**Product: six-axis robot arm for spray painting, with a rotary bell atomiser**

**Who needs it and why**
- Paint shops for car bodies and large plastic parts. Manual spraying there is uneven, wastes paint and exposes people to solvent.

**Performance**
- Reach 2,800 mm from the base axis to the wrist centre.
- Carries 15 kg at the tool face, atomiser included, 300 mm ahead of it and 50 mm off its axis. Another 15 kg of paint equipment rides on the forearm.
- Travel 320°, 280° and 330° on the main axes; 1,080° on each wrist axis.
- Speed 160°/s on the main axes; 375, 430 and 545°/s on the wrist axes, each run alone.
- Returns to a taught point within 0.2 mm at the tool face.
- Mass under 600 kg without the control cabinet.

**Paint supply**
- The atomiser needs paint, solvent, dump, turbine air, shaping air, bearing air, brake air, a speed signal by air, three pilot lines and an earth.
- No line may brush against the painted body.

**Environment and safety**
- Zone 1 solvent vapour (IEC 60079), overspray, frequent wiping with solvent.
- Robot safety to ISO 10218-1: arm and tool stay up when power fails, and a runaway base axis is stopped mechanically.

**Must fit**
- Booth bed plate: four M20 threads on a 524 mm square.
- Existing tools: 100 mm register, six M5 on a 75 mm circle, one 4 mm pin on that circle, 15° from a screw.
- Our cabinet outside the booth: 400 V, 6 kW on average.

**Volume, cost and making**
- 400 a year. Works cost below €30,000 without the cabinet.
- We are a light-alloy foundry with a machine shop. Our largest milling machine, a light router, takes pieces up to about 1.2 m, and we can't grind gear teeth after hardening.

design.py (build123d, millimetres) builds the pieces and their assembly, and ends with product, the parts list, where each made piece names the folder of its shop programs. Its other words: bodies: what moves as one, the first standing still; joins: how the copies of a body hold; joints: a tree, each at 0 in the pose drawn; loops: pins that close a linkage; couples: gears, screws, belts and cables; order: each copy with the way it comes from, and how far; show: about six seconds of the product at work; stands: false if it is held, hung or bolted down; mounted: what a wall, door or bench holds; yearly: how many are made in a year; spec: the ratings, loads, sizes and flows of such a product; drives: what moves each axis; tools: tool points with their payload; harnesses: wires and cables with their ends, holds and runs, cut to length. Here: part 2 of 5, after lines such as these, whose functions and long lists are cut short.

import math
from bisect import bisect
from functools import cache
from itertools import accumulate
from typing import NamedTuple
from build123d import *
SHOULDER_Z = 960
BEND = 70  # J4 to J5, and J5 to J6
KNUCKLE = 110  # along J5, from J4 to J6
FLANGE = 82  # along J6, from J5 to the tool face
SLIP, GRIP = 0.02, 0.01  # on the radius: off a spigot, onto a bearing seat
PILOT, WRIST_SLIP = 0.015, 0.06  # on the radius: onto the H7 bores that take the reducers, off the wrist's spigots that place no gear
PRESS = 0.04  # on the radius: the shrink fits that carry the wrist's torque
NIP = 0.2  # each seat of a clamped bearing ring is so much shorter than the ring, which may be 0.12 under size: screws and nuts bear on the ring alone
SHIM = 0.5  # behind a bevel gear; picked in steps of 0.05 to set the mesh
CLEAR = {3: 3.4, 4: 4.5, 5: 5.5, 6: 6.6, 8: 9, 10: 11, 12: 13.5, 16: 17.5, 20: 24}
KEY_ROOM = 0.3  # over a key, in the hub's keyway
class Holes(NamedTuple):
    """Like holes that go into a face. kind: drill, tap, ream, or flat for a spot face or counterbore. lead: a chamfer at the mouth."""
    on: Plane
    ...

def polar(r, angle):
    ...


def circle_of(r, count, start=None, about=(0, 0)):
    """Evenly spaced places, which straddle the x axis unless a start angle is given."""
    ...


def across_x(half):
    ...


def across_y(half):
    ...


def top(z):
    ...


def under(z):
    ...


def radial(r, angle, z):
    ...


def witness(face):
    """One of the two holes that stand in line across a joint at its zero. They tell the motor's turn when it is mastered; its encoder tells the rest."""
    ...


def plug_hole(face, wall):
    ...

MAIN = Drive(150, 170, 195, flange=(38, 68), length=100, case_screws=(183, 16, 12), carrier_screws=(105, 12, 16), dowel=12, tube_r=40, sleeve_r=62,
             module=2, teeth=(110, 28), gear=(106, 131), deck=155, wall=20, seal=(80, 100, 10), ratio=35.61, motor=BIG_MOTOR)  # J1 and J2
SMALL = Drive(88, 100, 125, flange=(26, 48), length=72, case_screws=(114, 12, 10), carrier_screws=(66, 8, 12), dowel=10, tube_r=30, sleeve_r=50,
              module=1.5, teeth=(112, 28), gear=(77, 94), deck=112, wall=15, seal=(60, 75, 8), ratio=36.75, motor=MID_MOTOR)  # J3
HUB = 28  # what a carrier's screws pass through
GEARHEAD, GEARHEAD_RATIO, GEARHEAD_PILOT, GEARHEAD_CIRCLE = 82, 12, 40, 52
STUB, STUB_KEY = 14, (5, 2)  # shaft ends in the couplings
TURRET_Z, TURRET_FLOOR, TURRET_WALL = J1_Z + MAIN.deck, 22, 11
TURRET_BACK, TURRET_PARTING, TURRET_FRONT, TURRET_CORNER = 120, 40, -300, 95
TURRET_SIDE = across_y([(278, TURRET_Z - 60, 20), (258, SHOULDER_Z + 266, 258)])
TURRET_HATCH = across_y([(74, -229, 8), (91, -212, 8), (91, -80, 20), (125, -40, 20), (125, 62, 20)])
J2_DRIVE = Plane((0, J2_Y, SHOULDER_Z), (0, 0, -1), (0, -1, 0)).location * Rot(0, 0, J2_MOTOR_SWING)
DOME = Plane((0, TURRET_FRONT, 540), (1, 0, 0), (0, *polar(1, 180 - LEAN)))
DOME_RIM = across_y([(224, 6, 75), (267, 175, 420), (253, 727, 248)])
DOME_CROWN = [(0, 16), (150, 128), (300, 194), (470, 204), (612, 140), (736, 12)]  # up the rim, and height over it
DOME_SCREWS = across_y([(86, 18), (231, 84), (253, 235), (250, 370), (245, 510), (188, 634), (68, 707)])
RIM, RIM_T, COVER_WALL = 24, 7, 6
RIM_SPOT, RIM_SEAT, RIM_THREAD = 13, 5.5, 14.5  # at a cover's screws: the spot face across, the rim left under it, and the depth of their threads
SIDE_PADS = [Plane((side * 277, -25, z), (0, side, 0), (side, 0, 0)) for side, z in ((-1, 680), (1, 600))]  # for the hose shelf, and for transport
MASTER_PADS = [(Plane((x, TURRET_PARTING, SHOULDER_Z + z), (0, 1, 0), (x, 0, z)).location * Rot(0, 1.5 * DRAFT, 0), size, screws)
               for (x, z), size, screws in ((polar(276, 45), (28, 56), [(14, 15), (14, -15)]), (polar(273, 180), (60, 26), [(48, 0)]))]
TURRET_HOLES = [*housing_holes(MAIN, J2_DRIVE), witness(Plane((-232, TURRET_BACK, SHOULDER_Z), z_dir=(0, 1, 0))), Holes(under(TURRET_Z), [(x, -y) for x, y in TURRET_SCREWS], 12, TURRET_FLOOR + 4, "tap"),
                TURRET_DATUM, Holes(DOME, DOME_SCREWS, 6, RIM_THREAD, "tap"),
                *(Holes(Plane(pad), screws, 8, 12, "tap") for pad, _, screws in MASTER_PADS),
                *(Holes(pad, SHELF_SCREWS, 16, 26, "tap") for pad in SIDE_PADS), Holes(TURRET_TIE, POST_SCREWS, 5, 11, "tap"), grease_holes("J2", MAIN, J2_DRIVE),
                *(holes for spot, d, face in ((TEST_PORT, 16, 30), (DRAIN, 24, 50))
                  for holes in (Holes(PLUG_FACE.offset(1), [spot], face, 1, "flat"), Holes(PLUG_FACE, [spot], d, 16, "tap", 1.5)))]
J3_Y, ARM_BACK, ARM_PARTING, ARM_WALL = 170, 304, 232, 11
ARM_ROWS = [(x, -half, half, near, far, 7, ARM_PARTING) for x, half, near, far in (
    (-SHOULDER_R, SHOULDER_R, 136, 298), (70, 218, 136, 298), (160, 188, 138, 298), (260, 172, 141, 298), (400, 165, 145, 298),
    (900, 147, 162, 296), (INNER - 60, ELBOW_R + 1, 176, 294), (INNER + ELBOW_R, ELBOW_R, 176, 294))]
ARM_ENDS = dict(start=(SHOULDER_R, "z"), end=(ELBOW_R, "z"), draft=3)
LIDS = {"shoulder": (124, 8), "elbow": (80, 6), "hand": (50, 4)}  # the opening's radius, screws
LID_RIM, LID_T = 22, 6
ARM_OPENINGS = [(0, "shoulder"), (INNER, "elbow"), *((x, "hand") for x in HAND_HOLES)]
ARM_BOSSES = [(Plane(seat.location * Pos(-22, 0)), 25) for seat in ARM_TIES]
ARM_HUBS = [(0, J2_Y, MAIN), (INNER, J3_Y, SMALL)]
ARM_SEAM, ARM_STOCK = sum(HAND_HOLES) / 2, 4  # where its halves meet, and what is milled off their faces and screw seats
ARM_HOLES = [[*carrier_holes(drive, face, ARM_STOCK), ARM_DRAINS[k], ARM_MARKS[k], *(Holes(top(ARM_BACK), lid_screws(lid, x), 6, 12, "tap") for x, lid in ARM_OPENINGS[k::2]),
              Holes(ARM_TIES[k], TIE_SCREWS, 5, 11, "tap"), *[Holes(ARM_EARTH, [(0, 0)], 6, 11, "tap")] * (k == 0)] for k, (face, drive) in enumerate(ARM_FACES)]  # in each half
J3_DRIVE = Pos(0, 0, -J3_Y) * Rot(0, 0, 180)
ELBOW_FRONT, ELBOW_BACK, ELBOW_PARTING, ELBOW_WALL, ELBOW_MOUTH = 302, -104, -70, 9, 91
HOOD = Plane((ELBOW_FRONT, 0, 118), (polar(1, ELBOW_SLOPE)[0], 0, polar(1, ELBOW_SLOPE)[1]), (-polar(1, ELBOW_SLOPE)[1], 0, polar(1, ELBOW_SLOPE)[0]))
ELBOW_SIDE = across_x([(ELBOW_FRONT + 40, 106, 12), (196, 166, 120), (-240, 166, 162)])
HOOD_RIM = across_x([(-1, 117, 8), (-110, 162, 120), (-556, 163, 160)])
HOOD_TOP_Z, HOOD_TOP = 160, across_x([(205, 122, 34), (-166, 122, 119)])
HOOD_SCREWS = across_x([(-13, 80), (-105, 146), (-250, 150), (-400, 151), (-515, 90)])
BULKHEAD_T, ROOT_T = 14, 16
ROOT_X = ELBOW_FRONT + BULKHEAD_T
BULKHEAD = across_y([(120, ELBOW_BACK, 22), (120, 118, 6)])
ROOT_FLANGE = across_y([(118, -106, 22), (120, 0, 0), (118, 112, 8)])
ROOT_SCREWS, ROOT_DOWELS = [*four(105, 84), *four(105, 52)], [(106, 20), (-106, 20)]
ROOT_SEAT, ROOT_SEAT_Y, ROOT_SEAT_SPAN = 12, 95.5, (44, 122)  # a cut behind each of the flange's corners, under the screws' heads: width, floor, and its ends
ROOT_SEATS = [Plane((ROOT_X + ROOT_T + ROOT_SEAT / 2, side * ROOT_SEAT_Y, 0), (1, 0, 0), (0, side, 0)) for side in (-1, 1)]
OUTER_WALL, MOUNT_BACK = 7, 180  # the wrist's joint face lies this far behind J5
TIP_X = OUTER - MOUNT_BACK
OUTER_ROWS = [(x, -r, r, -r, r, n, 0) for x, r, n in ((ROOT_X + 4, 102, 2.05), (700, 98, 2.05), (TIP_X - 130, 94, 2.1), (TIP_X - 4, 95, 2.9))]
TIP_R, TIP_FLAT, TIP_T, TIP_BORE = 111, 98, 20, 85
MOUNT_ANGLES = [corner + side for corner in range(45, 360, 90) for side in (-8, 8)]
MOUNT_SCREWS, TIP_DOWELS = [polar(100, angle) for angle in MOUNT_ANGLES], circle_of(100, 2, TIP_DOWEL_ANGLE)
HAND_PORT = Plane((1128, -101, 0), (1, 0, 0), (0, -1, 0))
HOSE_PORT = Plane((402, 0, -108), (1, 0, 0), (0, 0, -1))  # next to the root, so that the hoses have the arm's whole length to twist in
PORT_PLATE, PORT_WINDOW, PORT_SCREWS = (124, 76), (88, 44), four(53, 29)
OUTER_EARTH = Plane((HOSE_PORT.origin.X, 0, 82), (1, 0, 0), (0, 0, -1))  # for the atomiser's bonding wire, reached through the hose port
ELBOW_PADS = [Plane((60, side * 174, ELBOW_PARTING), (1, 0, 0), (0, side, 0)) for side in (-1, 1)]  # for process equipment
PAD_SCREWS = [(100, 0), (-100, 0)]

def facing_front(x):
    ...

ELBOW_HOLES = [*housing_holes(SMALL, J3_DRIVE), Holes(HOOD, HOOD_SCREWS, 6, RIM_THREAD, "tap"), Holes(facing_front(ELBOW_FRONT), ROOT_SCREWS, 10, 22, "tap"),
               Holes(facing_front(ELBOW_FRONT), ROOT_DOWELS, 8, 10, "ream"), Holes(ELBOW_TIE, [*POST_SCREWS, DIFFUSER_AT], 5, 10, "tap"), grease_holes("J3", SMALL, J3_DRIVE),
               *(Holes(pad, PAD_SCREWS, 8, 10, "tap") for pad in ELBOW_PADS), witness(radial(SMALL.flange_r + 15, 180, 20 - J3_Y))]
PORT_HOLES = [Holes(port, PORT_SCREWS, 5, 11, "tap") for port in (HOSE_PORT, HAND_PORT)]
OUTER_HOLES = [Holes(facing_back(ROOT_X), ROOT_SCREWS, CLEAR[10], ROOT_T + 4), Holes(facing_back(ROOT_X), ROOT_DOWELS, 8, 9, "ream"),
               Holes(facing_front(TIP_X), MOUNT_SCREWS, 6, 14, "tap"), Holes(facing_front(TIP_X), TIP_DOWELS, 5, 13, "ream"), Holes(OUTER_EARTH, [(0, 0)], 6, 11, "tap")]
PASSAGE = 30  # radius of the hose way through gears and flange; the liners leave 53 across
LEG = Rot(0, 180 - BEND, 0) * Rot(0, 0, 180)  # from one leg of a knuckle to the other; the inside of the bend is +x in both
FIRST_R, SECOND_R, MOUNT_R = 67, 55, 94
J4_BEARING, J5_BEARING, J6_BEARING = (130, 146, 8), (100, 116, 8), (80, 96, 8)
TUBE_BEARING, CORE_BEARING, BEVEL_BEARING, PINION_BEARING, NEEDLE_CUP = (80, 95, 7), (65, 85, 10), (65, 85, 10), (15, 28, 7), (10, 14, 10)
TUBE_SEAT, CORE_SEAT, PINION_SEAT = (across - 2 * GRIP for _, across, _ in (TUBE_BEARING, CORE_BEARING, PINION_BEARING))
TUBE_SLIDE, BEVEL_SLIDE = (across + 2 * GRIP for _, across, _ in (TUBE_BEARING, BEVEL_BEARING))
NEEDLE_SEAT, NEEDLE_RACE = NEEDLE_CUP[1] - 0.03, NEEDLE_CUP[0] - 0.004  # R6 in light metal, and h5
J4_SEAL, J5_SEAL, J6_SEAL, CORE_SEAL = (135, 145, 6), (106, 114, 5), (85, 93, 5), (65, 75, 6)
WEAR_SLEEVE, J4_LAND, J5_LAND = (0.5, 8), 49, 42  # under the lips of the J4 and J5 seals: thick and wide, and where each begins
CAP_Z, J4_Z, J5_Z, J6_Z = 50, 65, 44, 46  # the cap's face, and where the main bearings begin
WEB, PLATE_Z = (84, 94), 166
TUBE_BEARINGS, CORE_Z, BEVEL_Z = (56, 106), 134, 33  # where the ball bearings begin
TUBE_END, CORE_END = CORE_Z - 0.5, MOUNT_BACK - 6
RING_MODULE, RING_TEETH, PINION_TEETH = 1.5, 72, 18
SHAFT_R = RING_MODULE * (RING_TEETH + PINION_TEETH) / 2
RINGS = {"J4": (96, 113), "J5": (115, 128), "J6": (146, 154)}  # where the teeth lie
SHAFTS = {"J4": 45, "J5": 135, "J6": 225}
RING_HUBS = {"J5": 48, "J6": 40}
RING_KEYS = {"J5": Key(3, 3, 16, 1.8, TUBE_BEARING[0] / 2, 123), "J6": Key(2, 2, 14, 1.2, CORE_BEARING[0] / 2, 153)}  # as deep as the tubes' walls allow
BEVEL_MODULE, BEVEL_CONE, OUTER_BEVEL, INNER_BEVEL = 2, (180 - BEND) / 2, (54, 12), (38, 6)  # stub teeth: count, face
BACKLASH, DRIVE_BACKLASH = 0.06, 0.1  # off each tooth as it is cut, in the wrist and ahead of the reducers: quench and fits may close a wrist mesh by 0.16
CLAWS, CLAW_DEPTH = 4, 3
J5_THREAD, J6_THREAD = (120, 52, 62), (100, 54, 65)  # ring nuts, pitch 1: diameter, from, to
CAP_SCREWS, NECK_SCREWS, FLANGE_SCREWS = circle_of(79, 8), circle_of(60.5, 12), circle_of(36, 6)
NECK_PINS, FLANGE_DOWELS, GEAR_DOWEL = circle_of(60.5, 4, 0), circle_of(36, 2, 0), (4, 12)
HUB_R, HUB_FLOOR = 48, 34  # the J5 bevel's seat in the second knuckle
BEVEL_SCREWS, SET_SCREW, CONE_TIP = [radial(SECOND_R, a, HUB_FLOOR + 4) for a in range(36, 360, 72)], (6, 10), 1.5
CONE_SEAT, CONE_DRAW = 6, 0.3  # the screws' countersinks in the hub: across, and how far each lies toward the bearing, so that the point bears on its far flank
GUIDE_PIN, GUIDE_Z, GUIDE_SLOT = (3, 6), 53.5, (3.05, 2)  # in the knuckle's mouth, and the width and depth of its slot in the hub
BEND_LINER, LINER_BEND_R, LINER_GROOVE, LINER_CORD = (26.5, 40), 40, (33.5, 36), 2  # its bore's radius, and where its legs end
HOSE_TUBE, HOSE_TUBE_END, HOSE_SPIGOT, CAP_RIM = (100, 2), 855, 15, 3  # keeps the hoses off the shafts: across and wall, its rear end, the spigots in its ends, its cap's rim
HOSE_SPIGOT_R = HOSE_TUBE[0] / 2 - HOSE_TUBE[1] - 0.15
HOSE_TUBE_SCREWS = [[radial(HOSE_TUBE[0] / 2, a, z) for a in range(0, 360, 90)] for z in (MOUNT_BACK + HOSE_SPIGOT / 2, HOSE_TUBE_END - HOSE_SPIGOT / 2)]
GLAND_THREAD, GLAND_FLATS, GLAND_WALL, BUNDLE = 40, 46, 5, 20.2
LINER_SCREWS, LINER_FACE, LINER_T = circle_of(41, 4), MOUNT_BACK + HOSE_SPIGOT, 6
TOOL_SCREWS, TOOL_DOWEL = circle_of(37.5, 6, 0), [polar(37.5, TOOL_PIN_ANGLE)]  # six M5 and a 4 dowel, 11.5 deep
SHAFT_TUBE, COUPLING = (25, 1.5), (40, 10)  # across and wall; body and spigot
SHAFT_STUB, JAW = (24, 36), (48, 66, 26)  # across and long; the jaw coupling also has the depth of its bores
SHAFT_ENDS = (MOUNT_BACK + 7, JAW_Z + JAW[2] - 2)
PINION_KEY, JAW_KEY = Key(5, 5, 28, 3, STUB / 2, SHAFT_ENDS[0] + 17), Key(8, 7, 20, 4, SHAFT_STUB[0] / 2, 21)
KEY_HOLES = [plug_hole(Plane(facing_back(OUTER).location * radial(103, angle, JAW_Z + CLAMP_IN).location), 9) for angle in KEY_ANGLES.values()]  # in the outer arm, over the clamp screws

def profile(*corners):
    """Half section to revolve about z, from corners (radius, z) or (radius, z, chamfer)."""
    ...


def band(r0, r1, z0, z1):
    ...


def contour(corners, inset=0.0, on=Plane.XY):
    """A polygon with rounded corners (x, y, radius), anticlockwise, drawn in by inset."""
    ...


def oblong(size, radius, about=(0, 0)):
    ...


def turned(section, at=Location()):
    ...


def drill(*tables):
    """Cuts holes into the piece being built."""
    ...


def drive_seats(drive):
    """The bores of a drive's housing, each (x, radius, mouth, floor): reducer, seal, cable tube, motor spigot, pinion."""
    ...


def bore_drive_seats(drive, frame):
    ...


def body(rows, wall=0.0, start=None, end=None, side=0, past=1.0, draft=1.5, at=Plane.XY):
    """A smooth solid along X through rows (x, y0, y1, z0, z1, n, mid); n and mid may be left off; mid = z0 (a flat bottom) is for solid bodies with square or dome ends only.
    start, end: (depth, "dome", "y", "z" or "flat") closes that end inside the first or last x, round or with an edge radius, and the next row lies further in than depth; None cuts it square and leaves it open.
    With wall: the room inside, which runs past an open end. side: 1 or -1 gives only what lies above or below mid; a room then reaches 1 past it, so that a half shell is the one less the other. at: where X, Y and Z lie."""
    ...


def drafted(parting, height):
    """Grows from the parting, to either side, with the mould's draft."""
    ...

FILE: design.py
def turret_block(wall, floor, rim):
    """The turret's outside, drawn in by its wall, floor and rim."""
    with BuildPart() as block:
        for y in (TURRET_BACK - wall, TURRET_FRONT - 10):
            drafted(contour(TURRET_SIDE, wall, Plane.XZ.offset(-TURRET_PARTING)), TURRET_PARTING - y)
        fillet(block.edges().group_by(Axis.Y)[-1], 18 - wall)
        plan = across_y([(266, TURRET_FRONT, TURRET_CORNER), (308, 200, 20)])
        extrude(contour(plan, wall, top(TURRET_Z + floor)), 900, mode=Mode.INTERSECT)
        split(bisect_by=DOME.offset(-rim), keep=Keep.BOTTOM)
    return block.part


def turret_recess():
    """Where the J2 reducer's flange lies."""
    return turned(profile((0, 0), (MAIN.flange_r + 8, 0), (MAIN.flange_r + 6, MAIN.flange[1]), (0, MAIN.flange[1])), J2_DRIVE)


def side_pads():
    """Strips that carry the hose shelf and the transport screws."""
    outlines = [across_x([(120, 21, 14), (pad.to_local_coords(Vector(0, TURRET_PARTING, 0)).X, 25, 0), (-120, 21, 14)]) for pad in SIDE_PADS]
    return [Solid.extrude(contour(outline, on=pad), pad.z_dir * -13) for outline, pad in zip(outlines, SIDE_PADS)]


def master_pads():
    return [Solid.extrude(pad * contour(across_x([(long, wide / 2 - 1.5, 9), (0, wide / 2, 0)])), (Vector(0, TURRET_PARTING, SHOULDER_Z) - pad.position).normalized() * 14)
            for pad, (long, wide), _ in MASTER_PADS]


def bosses(faces, spots, r):
    return [turned(profile((0, 0), (r, 0), (r + 5, -13), (0, -13)), face.location * Pos(*spot)) for face in faces for spot in spots]


def deck(drive, frame, back):
    """The gear case as it stands into the room, with the motor's pad."""
    with BuildPart() as case:
        ring, wall = drive.flange[1] + drive.case_screws[2] + 21, drive.case_r + drive.wall - 7
        revolve(profile((0, back), (drive.flange_r + 19, back), (drive.flange_r + 17, ring, 12), (wall + 1, ring), (wall, drive.deck, 4), (0, drive.deck)))
        pad = oblong((drive.motor.square + 4,) * 2, 24, (drive.offset, 0))
        extrude(contour(pad, on=top(drive.deck)), -drive.wall - 10)
        add(turned(band(0, drive_seats(drive)[-1][1] + 9, drive.gear[0] - 12, drive.deck), Pos(drive.offset, 0)))
    return frame * case.part


@cache
def turret_room():
    with BuildPart() as room:
        add(turret_block(TURRET_WALL, TURRET_FLOOR, 20))
        extrude(contour(DOME_RIM, RIM, DOME.offset(3)), -28)
        add(deck(MAIN, J2_DRIVE, 0), mode=Mode.SUBTRACT)
        extrude(contour(TURRET_HATCH, on=top(TURRET_Z - 20)), TURRET_FLOOR + 25)
    return room.part


def make_turret():
    # Too large for the mill: it is routed in light cuts, and its foot and seats are then ground, all from the foot's dowel holes
    with BuildPart() as turret:
        add([turret_block(0, 0, 0), *side_pads(), *master_pads()])
        add([turret_recess(), turret_room()], mode=Mode.SUBTRACT)
        bore_drive_seats(MAIN, J2_DRIVE)
        drill(*TURRET_HOLES)
    return turret.part


@cache
def dome_body(wall):
    with BuildPart() as dome:
        loft([contour(DOME_RIM, RIM + wall + z / 22, top(z)) for z in (-6 if wall else 1, 240)])
        crowns = []
        for x, drop in ((-280, 14), (0, 0), (280, 14)):
            curve = Edge.make_spline([Vector(x, v, h - drop) for v, h in DOME_CROWN])
            line = [curve @ (k / 8) + (curve % (k / 8)).cross(Vector(1, 0, 0)) * wall for k in range(9)]
            crowns.append(Face(Wire([Edge.make_spline(line), *Wire.make_polygon([line[-1], (x, 740, -30), (x, -10, -30), line[0]], close=False).edges()])))
        loft(crowns, mode=Mode.INTERSECT)
        fillet(dome.faces().sort_by(Axis.Z)[-1].edges(), 20 - wall)
    return dome.part


def cover_rim(corners):
    loft([contour(corners), contour(corners, 0.5, top(RIM_T))])


def rim_spot_faces(screws):
    return Holes(top(RIM_T), screws, RIM_SPOT, RIM_T - RIM_SEAT, "flat")


def make_dome():
    with BuildPart() as dome:
        cover_rim(DOME_RIM)
        add(dome_body(0))
        add(dome_body(COVER_WALL), mode=Mode.SUBTRACT)
        drill(through(DOME_SCREWS, 6, RIM_T), rim_spot_faces(DOME_SCREWS))
    return dome.part


@cache
def arm_skin():
    with BuildPart() as skin:
        add(body(ARM_ROWS, **ARM_ENDS))
        for x, face, drive in ARM_HUBS:
            add(turned(profile((0, face), (drive.carrier_r, face), (drive.carrier_r + 8, face + 30), (0, face + 30)), Pos(x, 0)))
        for x, lid in ARM_OPENINGS:
            r = LIDS[lid][0] + LID_RIM
            add(turned(profile((0, ARM_BACK), (r, ARM_BACK), (r + 8, ARM_BACK - 34), (0, ARM_BACK - 34)), Pos(x, 0)))
    return skin.part


@cache
def arm_room():
    with BuildPart() as room:
        add(body(ARM_ROWS, ARM_WALL, **ARM_ENDS))
        for x, face, drive in ARM_HUBS:
            seat, rim = drive.carrier_screws[0] + drive.carrier_screws[2] + 2, drive.carrier_r + 22
            add(turned(profile((0, face), (rim, face), (rim, face + 15), (seat + 5, face + HUB - 3), (seat, face + HUB + ARM_STOCK), (0, face + HUB + ARM_STOCK)), Pos(x, 0)), mode=Mode.SUBTRACT)
            add(turned(profile((0, face - 40), (drive.tube_r + 4, face - 40), (drive.tube_r + 6, face + HUB + 10), (0, face + HUB + 10)), Pos(x, 0)))
        for x, lid in ARM_OPENINGS:
            r = LIDS[lid][0]
            add(turned(profile((0, ARM_BACK - 50), (r + 1, ARM_BACK - 50), (r - 1, ARM_BACK + 50), (0, ARM_BACK + 50)), Pos(x, 0)))
        for seat, r in ARM_BOSSES:
            add(turned(profile((0, 0), (r, 0), (r + 5, -14), (0, -14)), seat.location), mode=Mode.SUBTRACT)
    return room.part


def arm_half(shape, k, past=0):
    """The shoulder's end of it (0) or the elbow's (1), cut off so far past the seam."""
    return shape.split(facing_front(ARM_SEAM + (past, -past)[k]), (Keep.BOTTOM, Keep.TOP)[k])


def inner_arm_half(k):
    # Too long for mill and router: two castings are milled from their full stock, and butt-welded on a jig that holds them by their reducer faces.
    # The bead is dressed flush; both faces are then ground in one clamping, and dowels locate it in place of spigots
    with BuildPart() as arm:
        add(arm_half(arm_skin(), k))
        add(arm_half(arm_room(), k, 1), mode=Mode.SUBTRACT)
        drill(*ARM_HOLES[k])
    return arm.part


def make_inner_arm():
    return inner_arm_half(0)


def make_inner_arm_end():
    return inner_arm_half(1)


def elbow_block(wall, front, rim):
    """The elbow housing's outside, drawn in by its wall, front and rim."""
    with BuildPart() as block:
        for z in (ELBOW_BACK + wall, 140):
            drafted(contour(ELBOW_SIDE, wall, top(ELBOW_PARTING)), z - ELBOW_PARTING)
        split(bisect_by=facing_front(ELBOW_FRONT - front), keep=Keep.BOTTOM)
        fillet(block.edges().group_by(Axis.Z)[0].sort_by(Axis.X)[:-1], 22 - wall)
        split(bisect_by=HOOD.offset(-rim), keep=Keep.BOTTOM)
    return block.part


def elbow_skirt():
    """Shrouds the J3 reducer."""
    r, seat = SMALL.flange_r, SMALL.flange[1]
    return turned(profile((0, seat), (r + 6, seat), (r + 7, 10), (r + 14, 10), (r + 17, 72), (0, 72)), J3_DRIVE)


@cache
def elbow_room():
    with BuildPart() as room:
        add(elbow_block(ELBOW_WALL, 30, 20))
        extrude(contour(HOOD_RIM, RIM, HOOD.offset(3)), -28)
        add(deck(SMALL, J3_DRIVE, 50), mode=Mode.SUBTRACT)
        extrude(contour(oblong((2 * ELBOW_MOUTH,) * 2, 12), on=facing_front(ELBOW_FRONT + 20)), -60)
    return room.part


def elbow_bosses():
    """Each runs out toward the cover in a tapered rib."""
    rib = profile((0, 0), (10.5, 0), (1.5, 60), (0, 60))
    return [*bosses(ELBOW_PADS, PAD_SCREWS, 11), *(turned(rib, Pos(pad.from_local_coords((*spot, -11)))) for pad in ELBOW_PADS for spot in PAD_SCREWS)]


def make_elbow_housing():
    with BuildPart() as housing:
        add([elbow_block(0, 0, 0), elbow_skirt(), *elbow_bosses()])
        add(elbow_room(), mode=Mode.SUBTRACT)
        bore_drive_seats(SMALL, J3_DRIVE)
        drill(*ELBOW_HOLES)
    return housing.part


@cache
def hood_body(wall):
    with BuildPart() as hood:
        crown = Plane(HOOD.location.inverse() * top(HOOD_TOP_Z - wall).location)
        loft([contour(HOOD_RIM, RIM - 2 + wall, top(-4 if wall else 3)), contour(HOOD_TOP, wall * 0.9, crown)])
        fillet(hood.faces().sort_by(Axis(crown.origin, crown.z_dir))[-1].edges(), 20 - wall)
    return hood.part


def make_elbow_cover():
    with BuildPart() as cover:
        cover_rim(HOOD_RIM)
        add(hood_body(0))
        add(hood_body(COVER_WALL), mode=Mode.SUBTRACT)
        drill(through(HOOD_SCREWS, 6, RIM_T), rim_spot_faces(HOOD_SCREWS))
    return cover.part


def tip_outline(lean=0):
    """The wrist's joint face: a circle with four flats."""
    flats = across_y([(TIP_FLAT - lean, -TIP_FLAT, 0), *[(TIP_FLAT, 0, 0)] * bool(lean), (TIP_FLAT - lean, TIP_FLAT, 0)])
    return (contour(flats) & Face(Wire.make_circle(TIP_R))).face()


@cache
def outer_skin():
    with BuildPart() as skin:
        add(body(OUTER_ROWS))
        for face, outline, way, thick in ((ROOT_X, contour(ROOT_FLANGE), 1, ROOT_T + 3), (TIP_X, tip_outline(2), -1, TIP_T)):
            ridge = Face(Wire.make_polygon([(face + way * x, -130, z) for x, z in ((0, -120), (thick - 2.5, -120), (thick, 0), (thick - 2.5, 120), (0, 120))]))
            add(Solid.extrude(facing_front(face) * outline, (way * 30, 0, 0)) & Solid.extrude(ridge, (0, 260, 0)))
        length, width = PORT_PLATE[0] / 2, PORT_PLATE[1] / 2
        pad = across_y([(length, -width, 10), (length + 1, 0, 0), (length, width, 10)])
        loft([contour(pad, on=HAND_PORT), contour(pad, -5, HAND_PORT.offset(-34))])
        loft([contour(oblong(PORT_PLATE, 10), inset, HOSE_PORT.offset(-deep)) for inset, deep in ((0, 0), (-1.5, 20))])
    return skin.part


@cache
def outer_room():
    with BuildPart() as room:
        bores = [(row[2] - OUTER_WALL, row[0]) for row in OUTER_ROWS[:-1]]
        add(turned(profile((0, ROOT_X - 20), (bores[0][0], ROOT_X - 20), *bores, (TIP_BORE, TIP_X - 30), (TIP_BORE, TIP_X + 20), (0, TIP_X + 20)), Rot(0, 90, 0)))
        for port in (HAND_PORT, HOSE_PORT):
            extrude(contour(oblong(PORT_WINDOW, 12), on=port.offset(20)), -70)
        add(turned(profile((0, 0), (9, 0), (15, -16), (0, -16)), OUTER_EARTH.location), mode=Mode.SUBTRACT)
    return room.part


def make_outer_arm():
    # Too long to stand under the spindle: it is milled lying, so a dowel and a diamond pin place the wrist in place of a bored pilot
    with BuildPart() as arm:
        add(outer_skin())
        add(outer_room(), mode=Mode.SUBTRACT)
        for floor in ROOT_SEATS:
            with BuildSketch(floor):
                with GridLocations(0, sum(ROOT_SEAT_SPAN), 1, 2):
                    SlotCenterToCenter(ROOT_SEAT_SPAN[1] - ROOT_SEAT_SPAN[0], ROOT_SEAT, rotation=90)
            extrude(amount=30, mode=Mode.SUBTRACT)
        drill(*OUTER_HOLES, *PORT_HOLES, *KEY_HOLES)
    return arm.part


# ================================================================ gears
def half_tooth(module, teeth, r, backlash=BACKLASH):
    """Half the angle that a 20 degree involute tooth spans at radius r."""
    pitch_r = module * teeth / 2
    involute = lambda radius: math.tan(a := math.acos(min(1, pitch_r * math.cos(math.radians(20)) / radius))) - a
    return math.degrees((math.pi * module / 2 - backlash) / 2 / pitch_r + involute(pitch_r) - involute(r))


def tip_r(module, teeth):
    return module * (teeth / 2 + 1)


def cut_teeth(module, teeth, z0, z1, backlash=BACKLASH):
    root, tip = module * (teeth / 2 - 1.25), tip_r(module, teeth) + 0.05
    foot = max(root, module * teeth / 2 * math.cos(math.radians(20)))
    edges = []
    for k in range(teeth):
        middle, following = 360 * k / teeth, 360 * (k + 1) / teeth
        flank = lambda r, side, about=middle: polar(r, about + side * half_tooth(module, teeth, r, backlash))
        for side in (-1, 1):
            edges.append(Edge.make_three_point_arc(*(flank(r, side) for r in (foot, (foot + tip) / 2, tip))))
            edges += [Edge.make_line(flank(root, side), flank(foot, side))] if foot > root else []
        edges += [Edge.make_line(flank(tip, -1), flank(tip, 1)), Edge.make_line(flank(root, 1), flank(root, -1, following))]
    extrude(top(z0) * Face(Wire.make_circle(tip + 1), [Wire(edges)]), z1 - z0, (0, 0, 1), mode=Mode.SUBTRACT)


def bevel_point(gear, inward, height):
    """(radius, z) on a bevel gear: inward from the heel along the pitch cone, and at a height over it as measured at the heel."""
    sin, cos = polar(1, BEVEL_CONE)[::-1]
    cone = BEVEL_MODULE * gear[0] / 2 / sin
    return tuple(v * (1 - inward / cone) for v in (cone * sin + height * cos, cone * cos - height * sin))


def bevel_gap(gear, steps=2):
    """Half width and height of a gap's involute flank, at the heel, from the root to the tip."""
    virtual = gear[0] / math.cos(math.radians(BEVEL_CONE))
    pitch_r, heights = BEVEL_MODULE * virtual / 2, [BEVEL_MODULE * (1.9 * k / steps - 1) for k in range(steps + 1)]
    return [((pitch_r + h) * math.radians(180 / virtual - half_tooth(BEVEL_MODULE, virtual, pitch_r + h)), h) for h in heights]


def bevel_blank(gear):
    """Corners of the toothed end, from the toe outward."""
    heel = bevel_point(gear, 0, 0.8 * BEVEL_MODULE)
    return [bevel_point(gear, gear[1], 0.8 * BEVEL_MODULE), heel, (heel[0], heel[1] + 6)]


def cut_bevel_teeth(gear):
    rim = [(side * w, h) for side in (1, -1) for w, h in bevel_gap(gear)[::side]]
    ends = [[(r, w * r / bevel_point(gear, 0, h)[0], z) for w, h in rim for r, z in [bevel_point(gear, inward, h)]] for inward in (-4, gear[1] + 4)]
    gap = Solid.make_loft([Wire([Edge.make_three_point_arc(*p[:3]), Edge.make_line(*p[2:4]), Edge.make_three_point_arc(*p[3:]), Edge.make_line(p[5], p[0])]) for p in ends], ruled=True)
    add([Rot(0, 0, 360 * (k + 0.5) / gear[0]) * gap for k in range(gear[0])], mode=Mode.SUBTRACT)


def inner_bevel():
    return [(PASSAGE, bevel_blank(INNER_BEVEL)[0][1] + 6), *bevel_blank(INNER_BEVEL)]


def outer_bevel():
    return [(BEVEL_SLIDE / 2, BEVEL_Z), *bevel_blank(OUTER_BEVEL)]


def keyway(width, to, z0, z1, mode=Mode.SUBTRACT):
    add(Solid.make_box(to, width, z1 - z0, Plane((0, -width / 2, z0))), mode=mode)


def key_outline(key):
    """On the keyseat's floor."""
    with BuildSketch(Plane((0, 0, 0), (0, 0, 1), (1, 0, 0)), mode=Mode.PRIVATE) as outline:
        SlotOverall(key.length, key.width)
    return outline.sketch


def keyseat(key):
    extrude(key.seat * key_outline(key), key.height, mode=Mode.SUBTRACT)


def sleeve_screws(drive):
    return circle_of(drive.sleeve_r - 9, 6)


def centre_gear_holes(drive):
    return [Holes(top(drive.gear[0] + 10), sleeve_screws(drive), CLEAR[6], 7)]


def centre_gear(drive):
    (z0, z1), r = drive.gear, tip_r(drive.module, drive.teeth[0])
    with BuildPart() as gear:
        revolve(profile((drive.tube_r + 2, z0 + 3), (drive.sleeve_r, z0 + 3), (drive.sleeve_r, z0, 0.5), (r, z0), (r, z1), (r - 14, z1, 0.5), (r - 14, z0 + 10, 2), (drive.tube_r + 2, z0 + 10)))
        cut_teeth(drive.module, drive.teeth[0], z0, z1, DRIVE_BACKLASH)
        drill(*centre_gear_holes(drive))
    return gear.part


def pinion_teeth(drive):
    return drive.gear[0] - 1 - drive.deck, drive.gear[1] + 1 - drive.deck


def motor_pinion(drive):
    (z0, z1), r, motor = pinion_teeth(drive), tip_r(drive.module, drive.teeth[1]), drive.motor
    bore, hub = motor.shaft / 2, r - 3 * drive.module
    with BuildPart() as pinion:
        revolve(profile((bore + 3, z0, 0.5), (r, z0), (r, z1), (hub, z1), (hub, -5, 0.5), (bore, -5, 0.5), (bore, -motor.reach - 1), (bore + 3, -motor.reach - 1)))
        cut_teeth(drive.module, drive.teeth[1], z0, z1, DRIVE_BACKLASH)
        keyway(motor.key[0], bore + motor.key[1] + KEY_ROOM, z0, 0)
    return pinion.part


def make_main_centre_gear():
    return centre_gear(MAIN)


def make_elbow_centre_gear():
    return centre_gear(SMALL)


def make_main_pinion():
    return motor_pinion(MAIN)


def make_elbow_pinion():
    return motor_pinion(SMALL)


def tube_screws(drive):
    return circle_of(drive.tube_r + 12, 4)


def cable_tube_holes(drive):
    return [Holes(under(8), tube_screws(drive), CLEAR[5], 6)]


TUBE_GROOVE = (14, 17.4)  # for the O-ring, next to the flange


def cable_tube(drive):
    r, end, (face, collar) = drive.tube_r, drive.deck + 3, TUBE_GROOVE
    with BuildPart() as tube:
        revolve(profile((r - 3, 8, 2), (r + 22 - SLIP, 8, 0.5), (r + 22 - SLIP, face, 0.5), (r, face), (r, collar), (r + 1.85, collar), (r + 1.85, collar + 3),
                        (r, collar + 7), (r, end, 1), (r - 3, end, 1)))
        drill(*cable_tube_holes(drive))
    return tube.part


def make_main_cable_tube():
    return cable_tube(MAIN)


def make_elbow_cable_tube():
    return cable_tube(SMALL)


# ================================================================ wrist drive
SHAFT_SPOTS = [polar(SHAFT_R, angle) for angle in SHAFTS.values()]
GEARHEAD_SCREWS = [spot for about in SHAFT_SPOTS for spot in circle_of(GEARHEAD_CIRCLE / 2, 4, 0, about)]


def mirrored(spots):
    """The same places, as a face that looks down z has them."""
    return [(x, -y) for x, y in spots]


BULKHEAD_HOLES = [Holes(top(BULKHEAD_T), ROOT_SCREWS, CLEAR[10], BULKHEAD_T), Holes(top(BULKHEAD_T), ROOT_DOWELS, 8, BULKHEAD_T, "ream"),
                  Holes(top(BULKHEAD_T), GEARHEAD_SCREWS, CLEAR[5], BULKHEAD_T), Holes(top(BULKHEAD_T), SHAFT_SPOTS, 22, BULKHEAD_T),
                  Holes(under(0), mirrored(GEARHEAD_SCREWS), 9.5, 6, "flat")]


def make_bulkhead():
    with BuildPart() as plate:
        extrude(contour(BULKHEAD), BULKHEAD_T)
        r = GEARHEAD_PILOT / 2
        add([turned(profile((0, 0), (r + 0.5, 0), (r, -0.5), (r, -4), (0, -4)), Pos(*spot, BULKHEAD_T)) for spot in SHAFT_SPOTS], mode=Mode.SUBTRACT)
        drill(*BULKHEAD_HOLES)
    return plate.part


SHAFT_LENGTH = SHAFT_ENDS[1] - SHAFT_ENDS[0] - COUPLING[0] - SHAFT_STUB[1]
SHAFT_SPIGOT = SHAFT_TUBE[0] / 2 - SHAFT_TUBE[1] - 0.1


def make_drive_shaft():
    with BuildPart() as shaft:
        revolve(band(SHAFT_TUBE[0] / 2 - SHAFT_TUBE[1], SHAFT_TUBE[0] / 2, 0, SHAFT_LENGTH))
    return shaft.part


def make_coupling():
    """Shrunk onto its pinion, over the key and up to the shoulder."""
    r, end = SHAFT_TUBE[0] / 2, sum(COUPLING)
    with BuildPart() as coupling:
        revolve(profile((STUB / 2, 0, 0.3), (r, 0, 0.5), (r, COUPLING[0]), (SHAFT_SPIGOT, COUPLING[0]), (SHAFT_SPIGOT, end, 0.5), (STUB / 2, end)))
        keyway(STUB_KEY[0], STUB / 2 + STUB_KEY[1] + KEY_ROOM, 0, end)
    return coupling.part


def make_shaft_stub():
    """Pointed, so that it finds the jaw coupling; the wrist is then turned by hand until the key enters."""
    r, journal, end = SHAFT_TUBE[0] / 2, SHAFT_STUB[0] / 2 - SLIP, SHAFT_STUB[1]
    with BuildPart() as stub:
        revolve(profile((0, -COUPLING[1]), (SHAFT_SPIGOT, -COUPLING[1], 0.5), (SHAFT_SPIGOT, 0), (r, 0), (r, 8), (journal, 8), (journal, end - 5), (journal - 2.5, end), (0, end)))
        keyseat(JAW_KEY)
    return stub.part


PINION_END, PINION_TOP = STUB + 0.03, PINION_KEY.z + PINION_KEY.length / 2 + 4  # s6, and where it ends


def wrist_pinion(axis):
    (z0, z1), r, nose, seat = RINGS[axis], tip_r(RING_MODULE, PINION_TEETH), NEEDLE_RACE / 2, PLATE_Z - 4
    journal, end = PINION_BEARING[0] / 2 + GRIP / 2, PINION_TOP
    with BuildPart() as pinion:
        revolve(profile((0, WEB[0] + 0.5), (nose, WEB[0] + 0.5, 0.5), (nose, WEB[1] + 0.1), (9, WEB[1] + 0.1), (9, z0), (r, z0), (r, z1), (9, z1), (9, seat), (journal, seat),
                        (journal, seat + 8), (journal - SLIP, seat + 8.4), (journal - SLIP, SHAFT_ENDS[0]), (PINION_END / 2, SHAFT_ENDS[0]), (PINION_END / 2, end, 1), (0, end)))
        cut_teeth(RING_MODULE, PINION_TEETH, z0, z1)
        keyseat(PINION_KEY)
    return pinion.part


def make_j4_pinion():
    return wrist_pinion("J4")


def make_j5_pinion():
    return wrist_pinion("J5")


def make_j6_pinion():
    return wrist_pinion("J6")


# ================================================================ wrist
WRIST_DOWELS = [(-x, y) for x, y in TIP_DOWELS]  # the first one also clocks the wrist mount
MOUNT_HOLES = [Holes(top(PLATE_Z), MOUNT_SCREWS, CLEAR[6], 11), Holes(top(PLATE_Z), WRIST_DOWELS[:1], 5, 7, "ream"), Holes(top(WEB[1]), SHAFT_SPOTS, NEEDLE_SEAT, NEEDLE_CUP[2], "ream"),
               Holes(top(WEB[1]), CAP_SCREWS, 8, 2, "flat"), Holes(under(J4_Z + NIP), CAP_SCREWS, CLEAR[4], WEB[1] - J4_Z)]
MOUNT_PORTS = [plug_hole(radial(TIP_FLAT, angle, 136), TIP_FLAT - TIP_BORE) for angle in (90, 270)]  # grease: a nipple takes one plug's place, and the other is taken out
SCREW_POCKETS = [Plane((*polar(MOUNT_R + 0.2, a), PLATE_Z - 10), (0, 0, -1), (*polar(1, a), 0)) for a in MOUNT_ANGLES]
SCREW_POCKET = (76, 15, 4)  # a flute for each screw: length, width, corner radius
CAP_HOLES = [Holes(top(J4_Z), CAP_SCREWS, 4, 9.5, "tap"), witness(Plane(under(CAP_Z).location * Pos(-78, 0)))]
SPIGOT_THREADS = [[Holes(seat.offset(-HOSE_TUBE[1]), [(0, 0)], 4, 11, "tap") for seat in row] for row in HOSE_TUBE_SCREWS]
HOSE_TUBE_HOLES = [Holes(seat, [(0, 0)], CLEAR[4], HOSE_TUBE[1] + 1) for row in HOSE_TUBE_SCREWS for seat in row]
GEAR_PLATE_HOLES = [Holes(under(PLATE_Z), MOUNT_SCREWS, CLEAR[6], 14), Holes(under(PLATE_Z), mirrored(WRIST_DOWELS), 5, 14, "ream"), Holes(under(PLATE_Z - 4), mirrored(SHAFT_SPOTS), 24, 18),
                    Holes(top(LINER_FACE), LINER_SCREWS, 4, 8, "tap"), *SPIGOT_THREADS[0]]
LINER_HOLES = [Holes(top(LINER_FACE + LINER_T), LINER_SCREWS, CLEAR[4], LINER_T)]


def make_wrist_mount():
    seat = J4_BEARING[1] / 2  # H7: it centres all three ring gears, and the cap clamps the split outer ring in it
    with BuildPart() as mount:
        revolve(profile((seat, J4_Z + NIP, 0.5), (MOUNT_R - 4 - WRIST_SLIP, J4_Z + NIP, 0.5), (MOUNT_R - 4 - WRIST_SLIP, J4_Z + 3 + 2 * NIP), (MOUNT_R, J4_Z + 3 + 2 * NIP, 0.6), (MOUNT_R, WEB[0] + 4), (TIP_R, PLATE_Z - 6), (TIP_R, PLATE_Z),
                        (TIP_BORE, PLATE_Z, 0.8), (TIP_BORE, WEB[1]), (57, WEB[1], 0.5), (57, WEB[0], 0.5), (seat - 2.5, WEB[0]), (seat - 2.5, J4_Z + J4_BEARING[2]), (seat, J4_Z + J4_BEARING[2])))
        Box(2 * TIP_FLAT, 2 * TIP_FLAT, 400, mode=Mode.INTERSECT)
        for floor in SCREW_POCKETS:
            extrude(contour(oblong(SCREW_POCKET, SCREW_POCKET[2], (SCREW_POCKET[0] / 2, 0)), on=floor), 20, mode=Mode.SUBTRACT)
        drill(*MOUNT_HOLES, *MOUNT_PORTS)
    return mount.part


def make_mount_cap():
    seal, clamp = J4_SEAL[1] / 2, J4_BEARING[1] / 2 - 2.5
    with BuildPart() as cap:
        revolve(profile((seal, CAP_Z, 0.5), (MOUNT_R - 10, CAP_Z), (MOUNT_R, CAP_Z + 9), (MOUNT_R, J4_Z + 3, 0.6), (MOUNT_R - 4, J4_Z + 3, 0.4), (MOUNT_R - 4, J4_Z), (clamp, J4_Z),
                        (clamp, CAP_Z + J4_SEAL[2]), (seal, CAP_Z + J4_SEAL[2])))
        drill(*CAP_HOLES)
    return cap.part


def make_gear_plate():
    r, z0, z1, seat = TIP_BORE - GRIP, PLATE_Z - 4, LINER_FACE, PINION_SEAT / 2  # its spigot is g6 in the mount's H7, as it places the pinions
    with BuildPart() as plate:
        revolve(profile((CORE_SEAL[1] / 2, z0, 0.5), (r, z0, 0.5), (r, PLATE_Z), (TIP_R, PLATE_Z, 0.6), (TIP_R, MOUNT_BACK, 0.6), (HOSE_SPIGOT_R, MOUNT_BACK), (HOSE_SPIGOT_R, z1, 0.8), (PASSAGE + 4, z1, 0.5),
                        (PASSAGE + 4, z0 + 8), (CORE_SEAL[1] / 2, z0 + 8)))
        Box(2 * TIP_FLAT, 2 * TIP_FLAT, 400, mode=Mode.INTERSECT)
        add([turned(profile((0, 0), (seat + 0.5, 0), (seat, 0.5), (seat, PINION_BEARING[2]), (0, PINION_BEARING[2])), Pos(*spot, z0)) for spot in SHAFT_SPOTS], mode=Mode.SUBTRACT)
        drill(*GEAR_PLATE_HOLES)
    return plate.part

def make_bore_liner():
    r, pilot, rim, face, end = PASSAGE - 0.6, PASSAGE + 3.85, PASSAGE + 17, LINER_FACE, LINER_FACE + LINER_T
    with BuildPart() as liner:
        revolve(profile((r - 2, BEND_LINER[1] + 0.5, 0.8), (r, BEND_LINER[1] + 0.5, 0.4), (r, face - 8), (pilot, face - 8, 0.8), (pilot, face), (rim, face), (rim, end, 0.5), (r - 2, end, 4)))
        drill(*LINER_HOLES)
    return liner.part


def make_hose_tube():
    r = HOSE_TUBE[0] / 2
    with BuildPart() as tube:
        revolve(band(r - HOSE_TUBE[1], r, MOUNT_BACK, HOSE_TUBE_END))
        drill(*HOSE_TUBE_HOLES)
    return tube.part


def make_hose_tube_cap():
    hole, front, back = GLAND_THREAD / 2 + 0.2, HOSE_TUBE_END - HOSE_SPIGOT, HOSE_TUBE_END + CAP_RIM
    with BuildPart() as cap:
        revolve(profile((hole, back - GLAND_WALL), (39, back - GLAND_WALL, 1), (39, front, 3), (HOSE_SPIGOT_R, front, 0.8), (HOSE_SPIGOT_R, HOSE_TUBE_END), (HOSE_TUBE[0] / 2, HOSE_TUBE_END),
                        (HOSE_TUBE[0] / 2, back, 0.5), (hole, back, 0.5)))
        drill(*SPIGOT_THREADS[1])
    return cap.part


def make_bend_liner():
    """Keeps the hoses off the bevel gears, and the grease in. Its legs stand in two gears' bores, which turn on its O-rings."""
    (bore, end), r, floor = BEND_LINER, PASSAGE - 0.3, PASSAGE - 0.85 * LINER_CORD
    lead = LINER_BEND_R * math.tan(math.radians(BEND / 2))
    with BuildPart() as liner:
        revolve(top(lead) * (disc(r) - disc(bore)), Axis((LINER_BEND_R, 0, lead), (0, -1, 0)), BEND)
        leg = turned(profile((bore, lead), (r, lead), (r, LINER_GROOVE[0]), (floor, LINER_GROOVE[0]), (floor, LINER_GROOVE[1]), (r, LINER_GROOVE[1]), (r, end, 0.6), (bore, end, 1.4)))
        add([leg, LEG * leg])
    return liner.part


def knuckle(r, room, near, far):
    """A ball with two legs. Each leg's corners run from the outside round its mouth to the inside."""
    legs = []
    for corners in (near, far):
        with BuildPart() as leg:
            with BuildSketch(Plane.XZ):
                Circle(r)
                if room:
                    Circle(room, mode=Mode.SUBTRACT)
                Rectangle(2 * r, 2 * r, align=(Align.MIN, Align.MAX), mode=Mode.INTERSECT)
                add(Plane.XZ.to_local_coords(profile((r, 0), *corners, (room, 0))))
            revolve(axis=Axis.Z)
            split(bisect_by=Plane((0, 0, 0), z_dir=(-polar(1, BEND / 2)[1], 0, polar(1, BEND / 2)[0])))
        legs.append(leg.part)
    return [legs[0], LEG * legs[1]]


def nut_seat(thread, bearing, z):
    """Corners of a mouth: a ring nut's thread, its relief, and the seat of a crossed-roller bearing."""
    r, z0, z1 = thread[0] / 2, *thread[1:]
    return [(r, z1), (r, z0 + 2), (r + 0.3, z0 + 2), (r + 0.3, z0 - NIP), (bearing[1] / 2, z0 - NIP, 0.4), (bearing[1] / 2, z), (bearing[1] / 2 - 2.4, z)]


def dowel_holes(face, spots, depth=GEAR_DOWEL[1] / 2 + 0.5):
    return Holes(face, spots, GEAR_DOWEL[0], depth, "ream")


def knuckle_ports(r, room):
    """Grease goes in at one side of the ball, and out at the other."""
    return [plug_hole(Plane(Rot(0, -BEND / 2, 0) * radial(r, side * 120, 0).location), r - room) for side in (1, -1)]


NECK_END, NECK_BORE, HUB_END = J4_Z + J4_BEARING[2] - NIP, J5_BEARING[1] / 2 - 2.4, KNUCKLE - HUB_FLOOR - NIP
FIRST_ROOM, SECOND_ROOM = 57, 42
FIRST_PORTS, SECOND_PORTS = knuckle_ports(FIRST_R, FIRST_ROOM), knuckle_ports(SECOND_R, SECOND_ROOM)
FIRST_HOLES = [Holes(top(NECK_END), NECK_SCREWS, 4, 10.5, "tap"), Holes(top(NECK_END), NECK_PINS, GEAR_DOWEL[0], 7.5), *FIRST_PORTS,
               witness(radial(FIRST_R, 180, J4_LAND - 5)), witness(Plane(LEG * radial(FIRST_R, 90, J5_THREAD[2] - 5).location))]
NECK_R, SEAL_LAND, HUB_RIM = J4_BEARING[0] / 2 + GRIP, J5_SEAL[0] / 2 - WEAR_SLEEVE[0], KNUCKLE - J5_Z - J5_BEARING[2]
GUIDE_HOLE = Holes(radial(SEAL_LAND, 90, GUIDE_Z), [(0, 0)], GUIDE_PIN[0], 5.5, "ream")
SECOND_HOLES = [*(Holes(seat, [(0, 0)], SET_SCREW[0], 9.5, "tap") for seat in BEVEL_SCREWS), GUIDE_HOLE, *SECOND_PORTS,
                witness(radial(SECOND_R, 90, J5_LAND - 4)), witness(Plane(LEG * radial(SECOND_R, 90, J6_THREAD[2] - 5).location))]
FIRST_LEGS = ([(FIRST_R, J4_Z, 0.5), (NECK_R, J4_Z), (NECK_R, NECK_END, 0.5), (NECK_BORE, NECK_END, 0.5), (NECK_BORE, 44), (FIRST_ROOM, 42)],
              [(FIRST_R, J5_THREAD[2]), *nut_seat(J5_THREAD, J5_BEARING, J5_Z), (NECK_BORE, 42), (FIRST_ROOM, 40.5)])
SECOND_LEGS = ([(SECOND_R, J5_LAND), (SEAL_LAND, J5_LAND), (SEAL_LAND, HUB_RIM, 0.4), (HUB_R, HUB_RIM, 0.6), (HUB_R, HUB_FLOOR), (SECOND_ROOM + 1, HUB_FLOOR),
                (SECOND_ROOM + 1, BEVEL_Z - 1), (SECOND_ROOM, BEVEL_Z - 2.5)],
               [(SECOND_R, J6_THREAD[2]), *nut_seat(J6_THREAD, J6_BEARING, J6_Z), (J6_BEARING[1] / 2 - 2.4, 40), (SECOND_ROOM, 40)])


def make_first_knuckle():
    with BuildPart() as housing:
        add(knuckle(FIRST_R, FIRST_ROOM, *FIRST_LEGS))
        drill(*FIRST_HOLES)
    return housing.part


def make_second_knuckle():
    with BuildPart() as housing:
        add(knuckle(SECOND_R, SECOND_ROOM, *SECOND_LEGS))
        drill(*SECOND_HOLES)
    return housing.part


def spanner_holes(thread, r):
    return [Holes(radial(r, a, thread[2] + 2.7), [(0, 0)], 2.5, 3) for a in range(45, 360, 90)]


def ring_nut(thread, bearing, seal, head_r):
    r, z0, z1 = thread[0] / 2, *thread[1:]
    with BuildPart() as nut:
        revolve(profile((bearing[1] / 2 - 2.5, z0), (r, z0, 0.7), (r, z1 - 1.8), (r - 0.8, z1 - 1.8), (r - 0.8, z1 + 2 * NIP), (head_r, z1 + 2 * NIP), (head_r, z1 + seal[2], 0.6),
                        (seal[1] / 2, z1 + seal[2], 0.4), (seal[1] / 2, z1), (bearing[1] / 2 - 2.5, z1)))
        drill(*spanner_holes(thread, head_r))
    return nut.part


def make_j5_ring_nut():
    return ring_nut(J5_THREAD, J5_BEARING, J5_SEAL, FIRST_R - 1)


def make_j6_ring_nut():
    return ring_nut(J6_THREAD, J6_BEARING, J6_SEAL, SECOND_R - 1)


GEAR_FLANGE_T = 5
GEAR_FLANGE_Z = NECK_END + NIP + GEAR_FLANGE_T
J4_GEAR_HOLES = [Holes(top(GEAR_FLANGE_Z), spots, d, GEAR_FLANGE_T) for spots, d in ((NECK_SCREWS, CLEAR[4]), (NECK_PINS, GEAR_DOWEL[0]))]


def make_j4_ring_gear():
    (z0, z1), r, face, seat, wide = RINGS["J4"], tip_r(RING_MODULE, RING_TEETH), NECK_END + NIP, TUBE_SEAT / 2, TUBE_BEARING[2]
    front, back = TUBE_BEARINGS
    with BuildPart() as gear:
        revolve(profile((TUBE_SLIDE / 2, front, 0.5), (NECK_BORE - SLIP, front, 0.8), (NECK_BORE - SLIP, face), (FIRST_R + 0.5, face), (FIRST_R + 0.5, GEAR_FLANGE_Z, 0.5), (r - 4, GEAR_FLANGE_Z), (r - 4, z0), (r, z0), (r, z1),
                        (seat, z1, 0.5), (seat, back), (seat - 2, back), (seat - 2, front + wide), (TUBE_SLIDE / 2, front + wide)))
        cut_teeth(RING_MODULE, RING_TEETH, z0, z1)
        drill(*J4_GEAR_HOLES)
    return gear.part


TUBE_R = {"J5": TUBE_BEARING[0] / 2 - GRIP, "J6": CORE_BEARING[0] / 2 - GRIP}  # behind the front bearings' seats
RING_ENDS = {"J5": (TUBE_BEARINGS[1] + TUBE_BEARING[2] + SHIM, CORE_Z + CORE_BEARING[2]), "J6": (CORE_Z + CORE_BEARING[2] + SHIM, PLATE_Z - 5)}
BEVEL_BACK = BEVEL_Z + BEVEL_BEARING[2]


def keyed_ring_gear(axis, *rear):
    """Shrunk onto its tube, over the key and up to the shim. rear: the corners of its bore, from the rear face inward."""
    (z0, z1), (front, back), r, hub, bore, key = RINGS[axis], RING_ENDS[axis], tip_r(RING_MODULE, RING_TEETH), RING_HUBS[axis], TUBE_R[axis] - PRESS, RING_KEYS[axis]
    with BuildPart() as gear:
        revolve(profile((bore, front, 0.4), (bore + 2.6, front), (bore + 2.6, z0), (r, z0), (r, z1), (hub, z1), (hub, back, 0.5), *rear))
        cut_teeth(RING_MODULE, RING_TEETH, z0, z1)
        keyway(key.width, key.r + key.proud + KEY_ROOM, front, back)
    return gear.part


def make_j5_ring_gear():
    return keyed_ring_gear("J5", (CORE_SEAT / 2, RING_ENDS["J5"][1], 0.4), (CORE_SEAT / 2, CORE_Z), (TUBE_R["J5"] - PRESS, CORE_Z))


def make_j6_ring_gear():
    return keyed_ring_gear("J6", (TUBE_R["J6"] - PRESS, RING_ENDS["J6"][1], 0.4))


def make_j5_tube():
    r, front, seated, back = TUBE_BEARING[0] / 2, TUBE_BEARINGS[0] - SHIM, TUBE_BEARINGS[0] + TUBE_BEARING[2], outer_bevel()[-1][1]
    with BuildPart() as tube:
        revolve(profile(*outer_bevel(), (r + 10, back), (r + 2.4, front - 3), (r + 2.4, front), (r + GRIP, front), (r + GRIP, seated), (TUBE_R["J5"], seated + 0.4), (TUBE_R["J5"], TUBE_END, 0.5),
                        (r - 4, TUBE_END, 1), (r - 4, BEVEL_BACK + 4), (r, BEVEL_BACK), (BEVEL_SLIDE / 2, BEVEL_BACK)))
        cut_bevel_teeth(OUTER_BEVEL)
        keyseat(RING_KEYS["J5"])
    return tube.part


def inner_bevel_hub(end):
    """Corners of a small bevel gear, with its bearing's seat and a tube that runs on to end."""
    r, front = BEVEL_BEARING[0] / 2, BEVEL_Z - SHIM
    return [*inner_bevel(), (r + 3, inner_bevel()[-1][1]), (r + 3, front), (r + GRIP, front), (r + GRIP, BEVEL_BACK - 0.4), (TUBE_R["J6"], BEVEL_BACK), (TUBE_R["J6"], end, 0.5), (PASSAGE, end, 0.5)]


def make_j6_tube():
    with BuildPart() as tube:
        revolve(profile(*inner_bevel_hub(CORE_END)))
        cut_bevel_teeth(INNER_BEVEL)
        keyseat(RING_KEYS["J6"])
    return tube.part


HUB_STEP = J5_Z + J5_BEARING[2] - 0.3
J5_BEVEL_HOLES = [Holes(Plane(Pos(0, 0, KNUCKLE - CONE_DRAW) * Rot(0, 180, 0) * seat.offset(HUB_R + PRESS - SECOND_R).location), [(0, 0)], 2.5, 2.4, lead=(CONE_SEAT - 2.5) / 2) for seat in BEVEL_SCREWS]
CONE_PROUD = HUB_R + PRESS - (CONE_SEAT - CONE_TIP) / 2 + CONE_DRAW + SET_SCREW[1] - SECOND_R  # of the knuckle, once the screw is home
GUIDE_FACE = radial(HUB_R + PRESS, 90, KNUCKLE - GUIDE_Z - 1)  # over the slot's round end


def make_j5_bevel():
    """The hot second knuckle goes onto its hub with its guide pin in the slot, and is held down on the bearing's ring until it grips.
    Five cone-point screws then lock it: each finds its countersink from as far as 2 off."""
    r, bore = J5_BEARING[0] / 2, BEVEL_SLIDE / 2
    with BuildPart() as gear:
        revolve(profile(*outer_bevel(), (r + 2.5, outer_bevel()[-1][1]), (r + 2.5, J5_Z), (r + GRIP, J5_Z), (r + GRIP, HUB_STEP, 0.4), (HUB_R + PRESS, HUB_STEP), (HUB_R + PRESS, HUB_END, 0.6),
                        (bore, HUB_END, 0.4), (bore, KNUCKLE - BEVEL_BACK), (bore - 2, KNUCKLE - BEVEL_BACK), (bore - 2, BEVEL_BACK), (bore, BEVEL_BACK)))
        cut_bevel_teeth(OUTER_BEVEL)
        with BuildSketch(GUIDE_FACE):
            SlotCenterPoint((HUB_END - HUB_STEP, 0), (0, 0), GUIDE_SLOT[0])
        extrude(amount=-GUIDE_SLOT[1], mode=Mode.SUBTRACT)
        drill(*J5_BEVEL_HOLES)
    return gear.part


CLAW_TOP = (KNUCKLE + CLAW_DEPTH) / 2
CLAW_GAP = [(-0.1, 0), *((x - 0.1, y) for x, y in (polar(42, -90 / CLAWS), polar(42, 90 / CLAWS)))]


def make_idler_bevel():
    with BuildPart() as gear:
        revolve(profile(*inner_bevel_hub(CLAW_TOP)))
        cut_bevel_teeth(INNER_BEVEL)
        with BuildSketch(top(CLAW_TOP)):
            with PolarLocations(0, CLAWS, 180 / CLAWS):
                Polygon(*CLAW_GAP, align=None)
        extrude(amount=-CLAW_DEPTH - SHIM, mode=Mode.SUBTRACT)
    return gear.part


def make_idler_sleeve():
    """Both idlers are pressed into it, and so become one shaft on two bearings. The fit carries the torque; their claws clock them and back it up."""
    bore, r, z0, z1 = TUBE_R["J6"] - PRESS, BEVEL_BEARING[1] / 2 - 3, BEVEL_BACK, KNUCKLE - BEVEL_BACK
    with BuildPart() as sleeve:
        revolve(profile((bore, z0, 0.4), (bore + 3, z0), (r, z0 + 1.5), (r, z1 - 1.5), (bore + 3, z1), (bore, z1, 0.4)))
    return sleeve.part


def shim(bearing):
    """A tube has one at each end of its bearings: the front one sets the bevel mesh, and the rear one fills what is left up to the ring gear."""
    return plate(disc(bearing[0] / 2 + 2.6), SHIM, window=disc(bearing[0] / 2 + 0.2))


def make_tube_shim():
    return shim(TUBE_BEARING)


def make_idler_shim():
    return shim(CORE_BEARING)


FLANGE_BACK = J6_Z + J6_BEARING[2]
SPINDLE_END = FLANGE_BACK - NIP
SPINDLE_HOLES = [Holes(top(SPINDLE_END), FLANGE_SCREWS, 4, 8.5, "tap"), dowel_holes(top(SPINDLE_END), FLANGE_DOWELS)]
FLANGE_BACK_HOLES = [dowel_holes(under(FLANGE_BACK), FLANGE_DOWELS), witness(radial(50, 90, FLANGE - 7))]
FLANGE_HOLES = [Holes(top(FLANGE), FLANGE_SCREWS, CLEAR[4], FLANGE - FLANGE_BACK), Holes(top(FLANGE), FLANGE_SCREWS, 7.6, 10, "flat"),
                Holes(top(FLANGE), TOOL_SCREWS, 5, 11.5, "tap"), Holes(top(FLANGE), TOOL_DOWEL, 4, 11.5, "ream")]
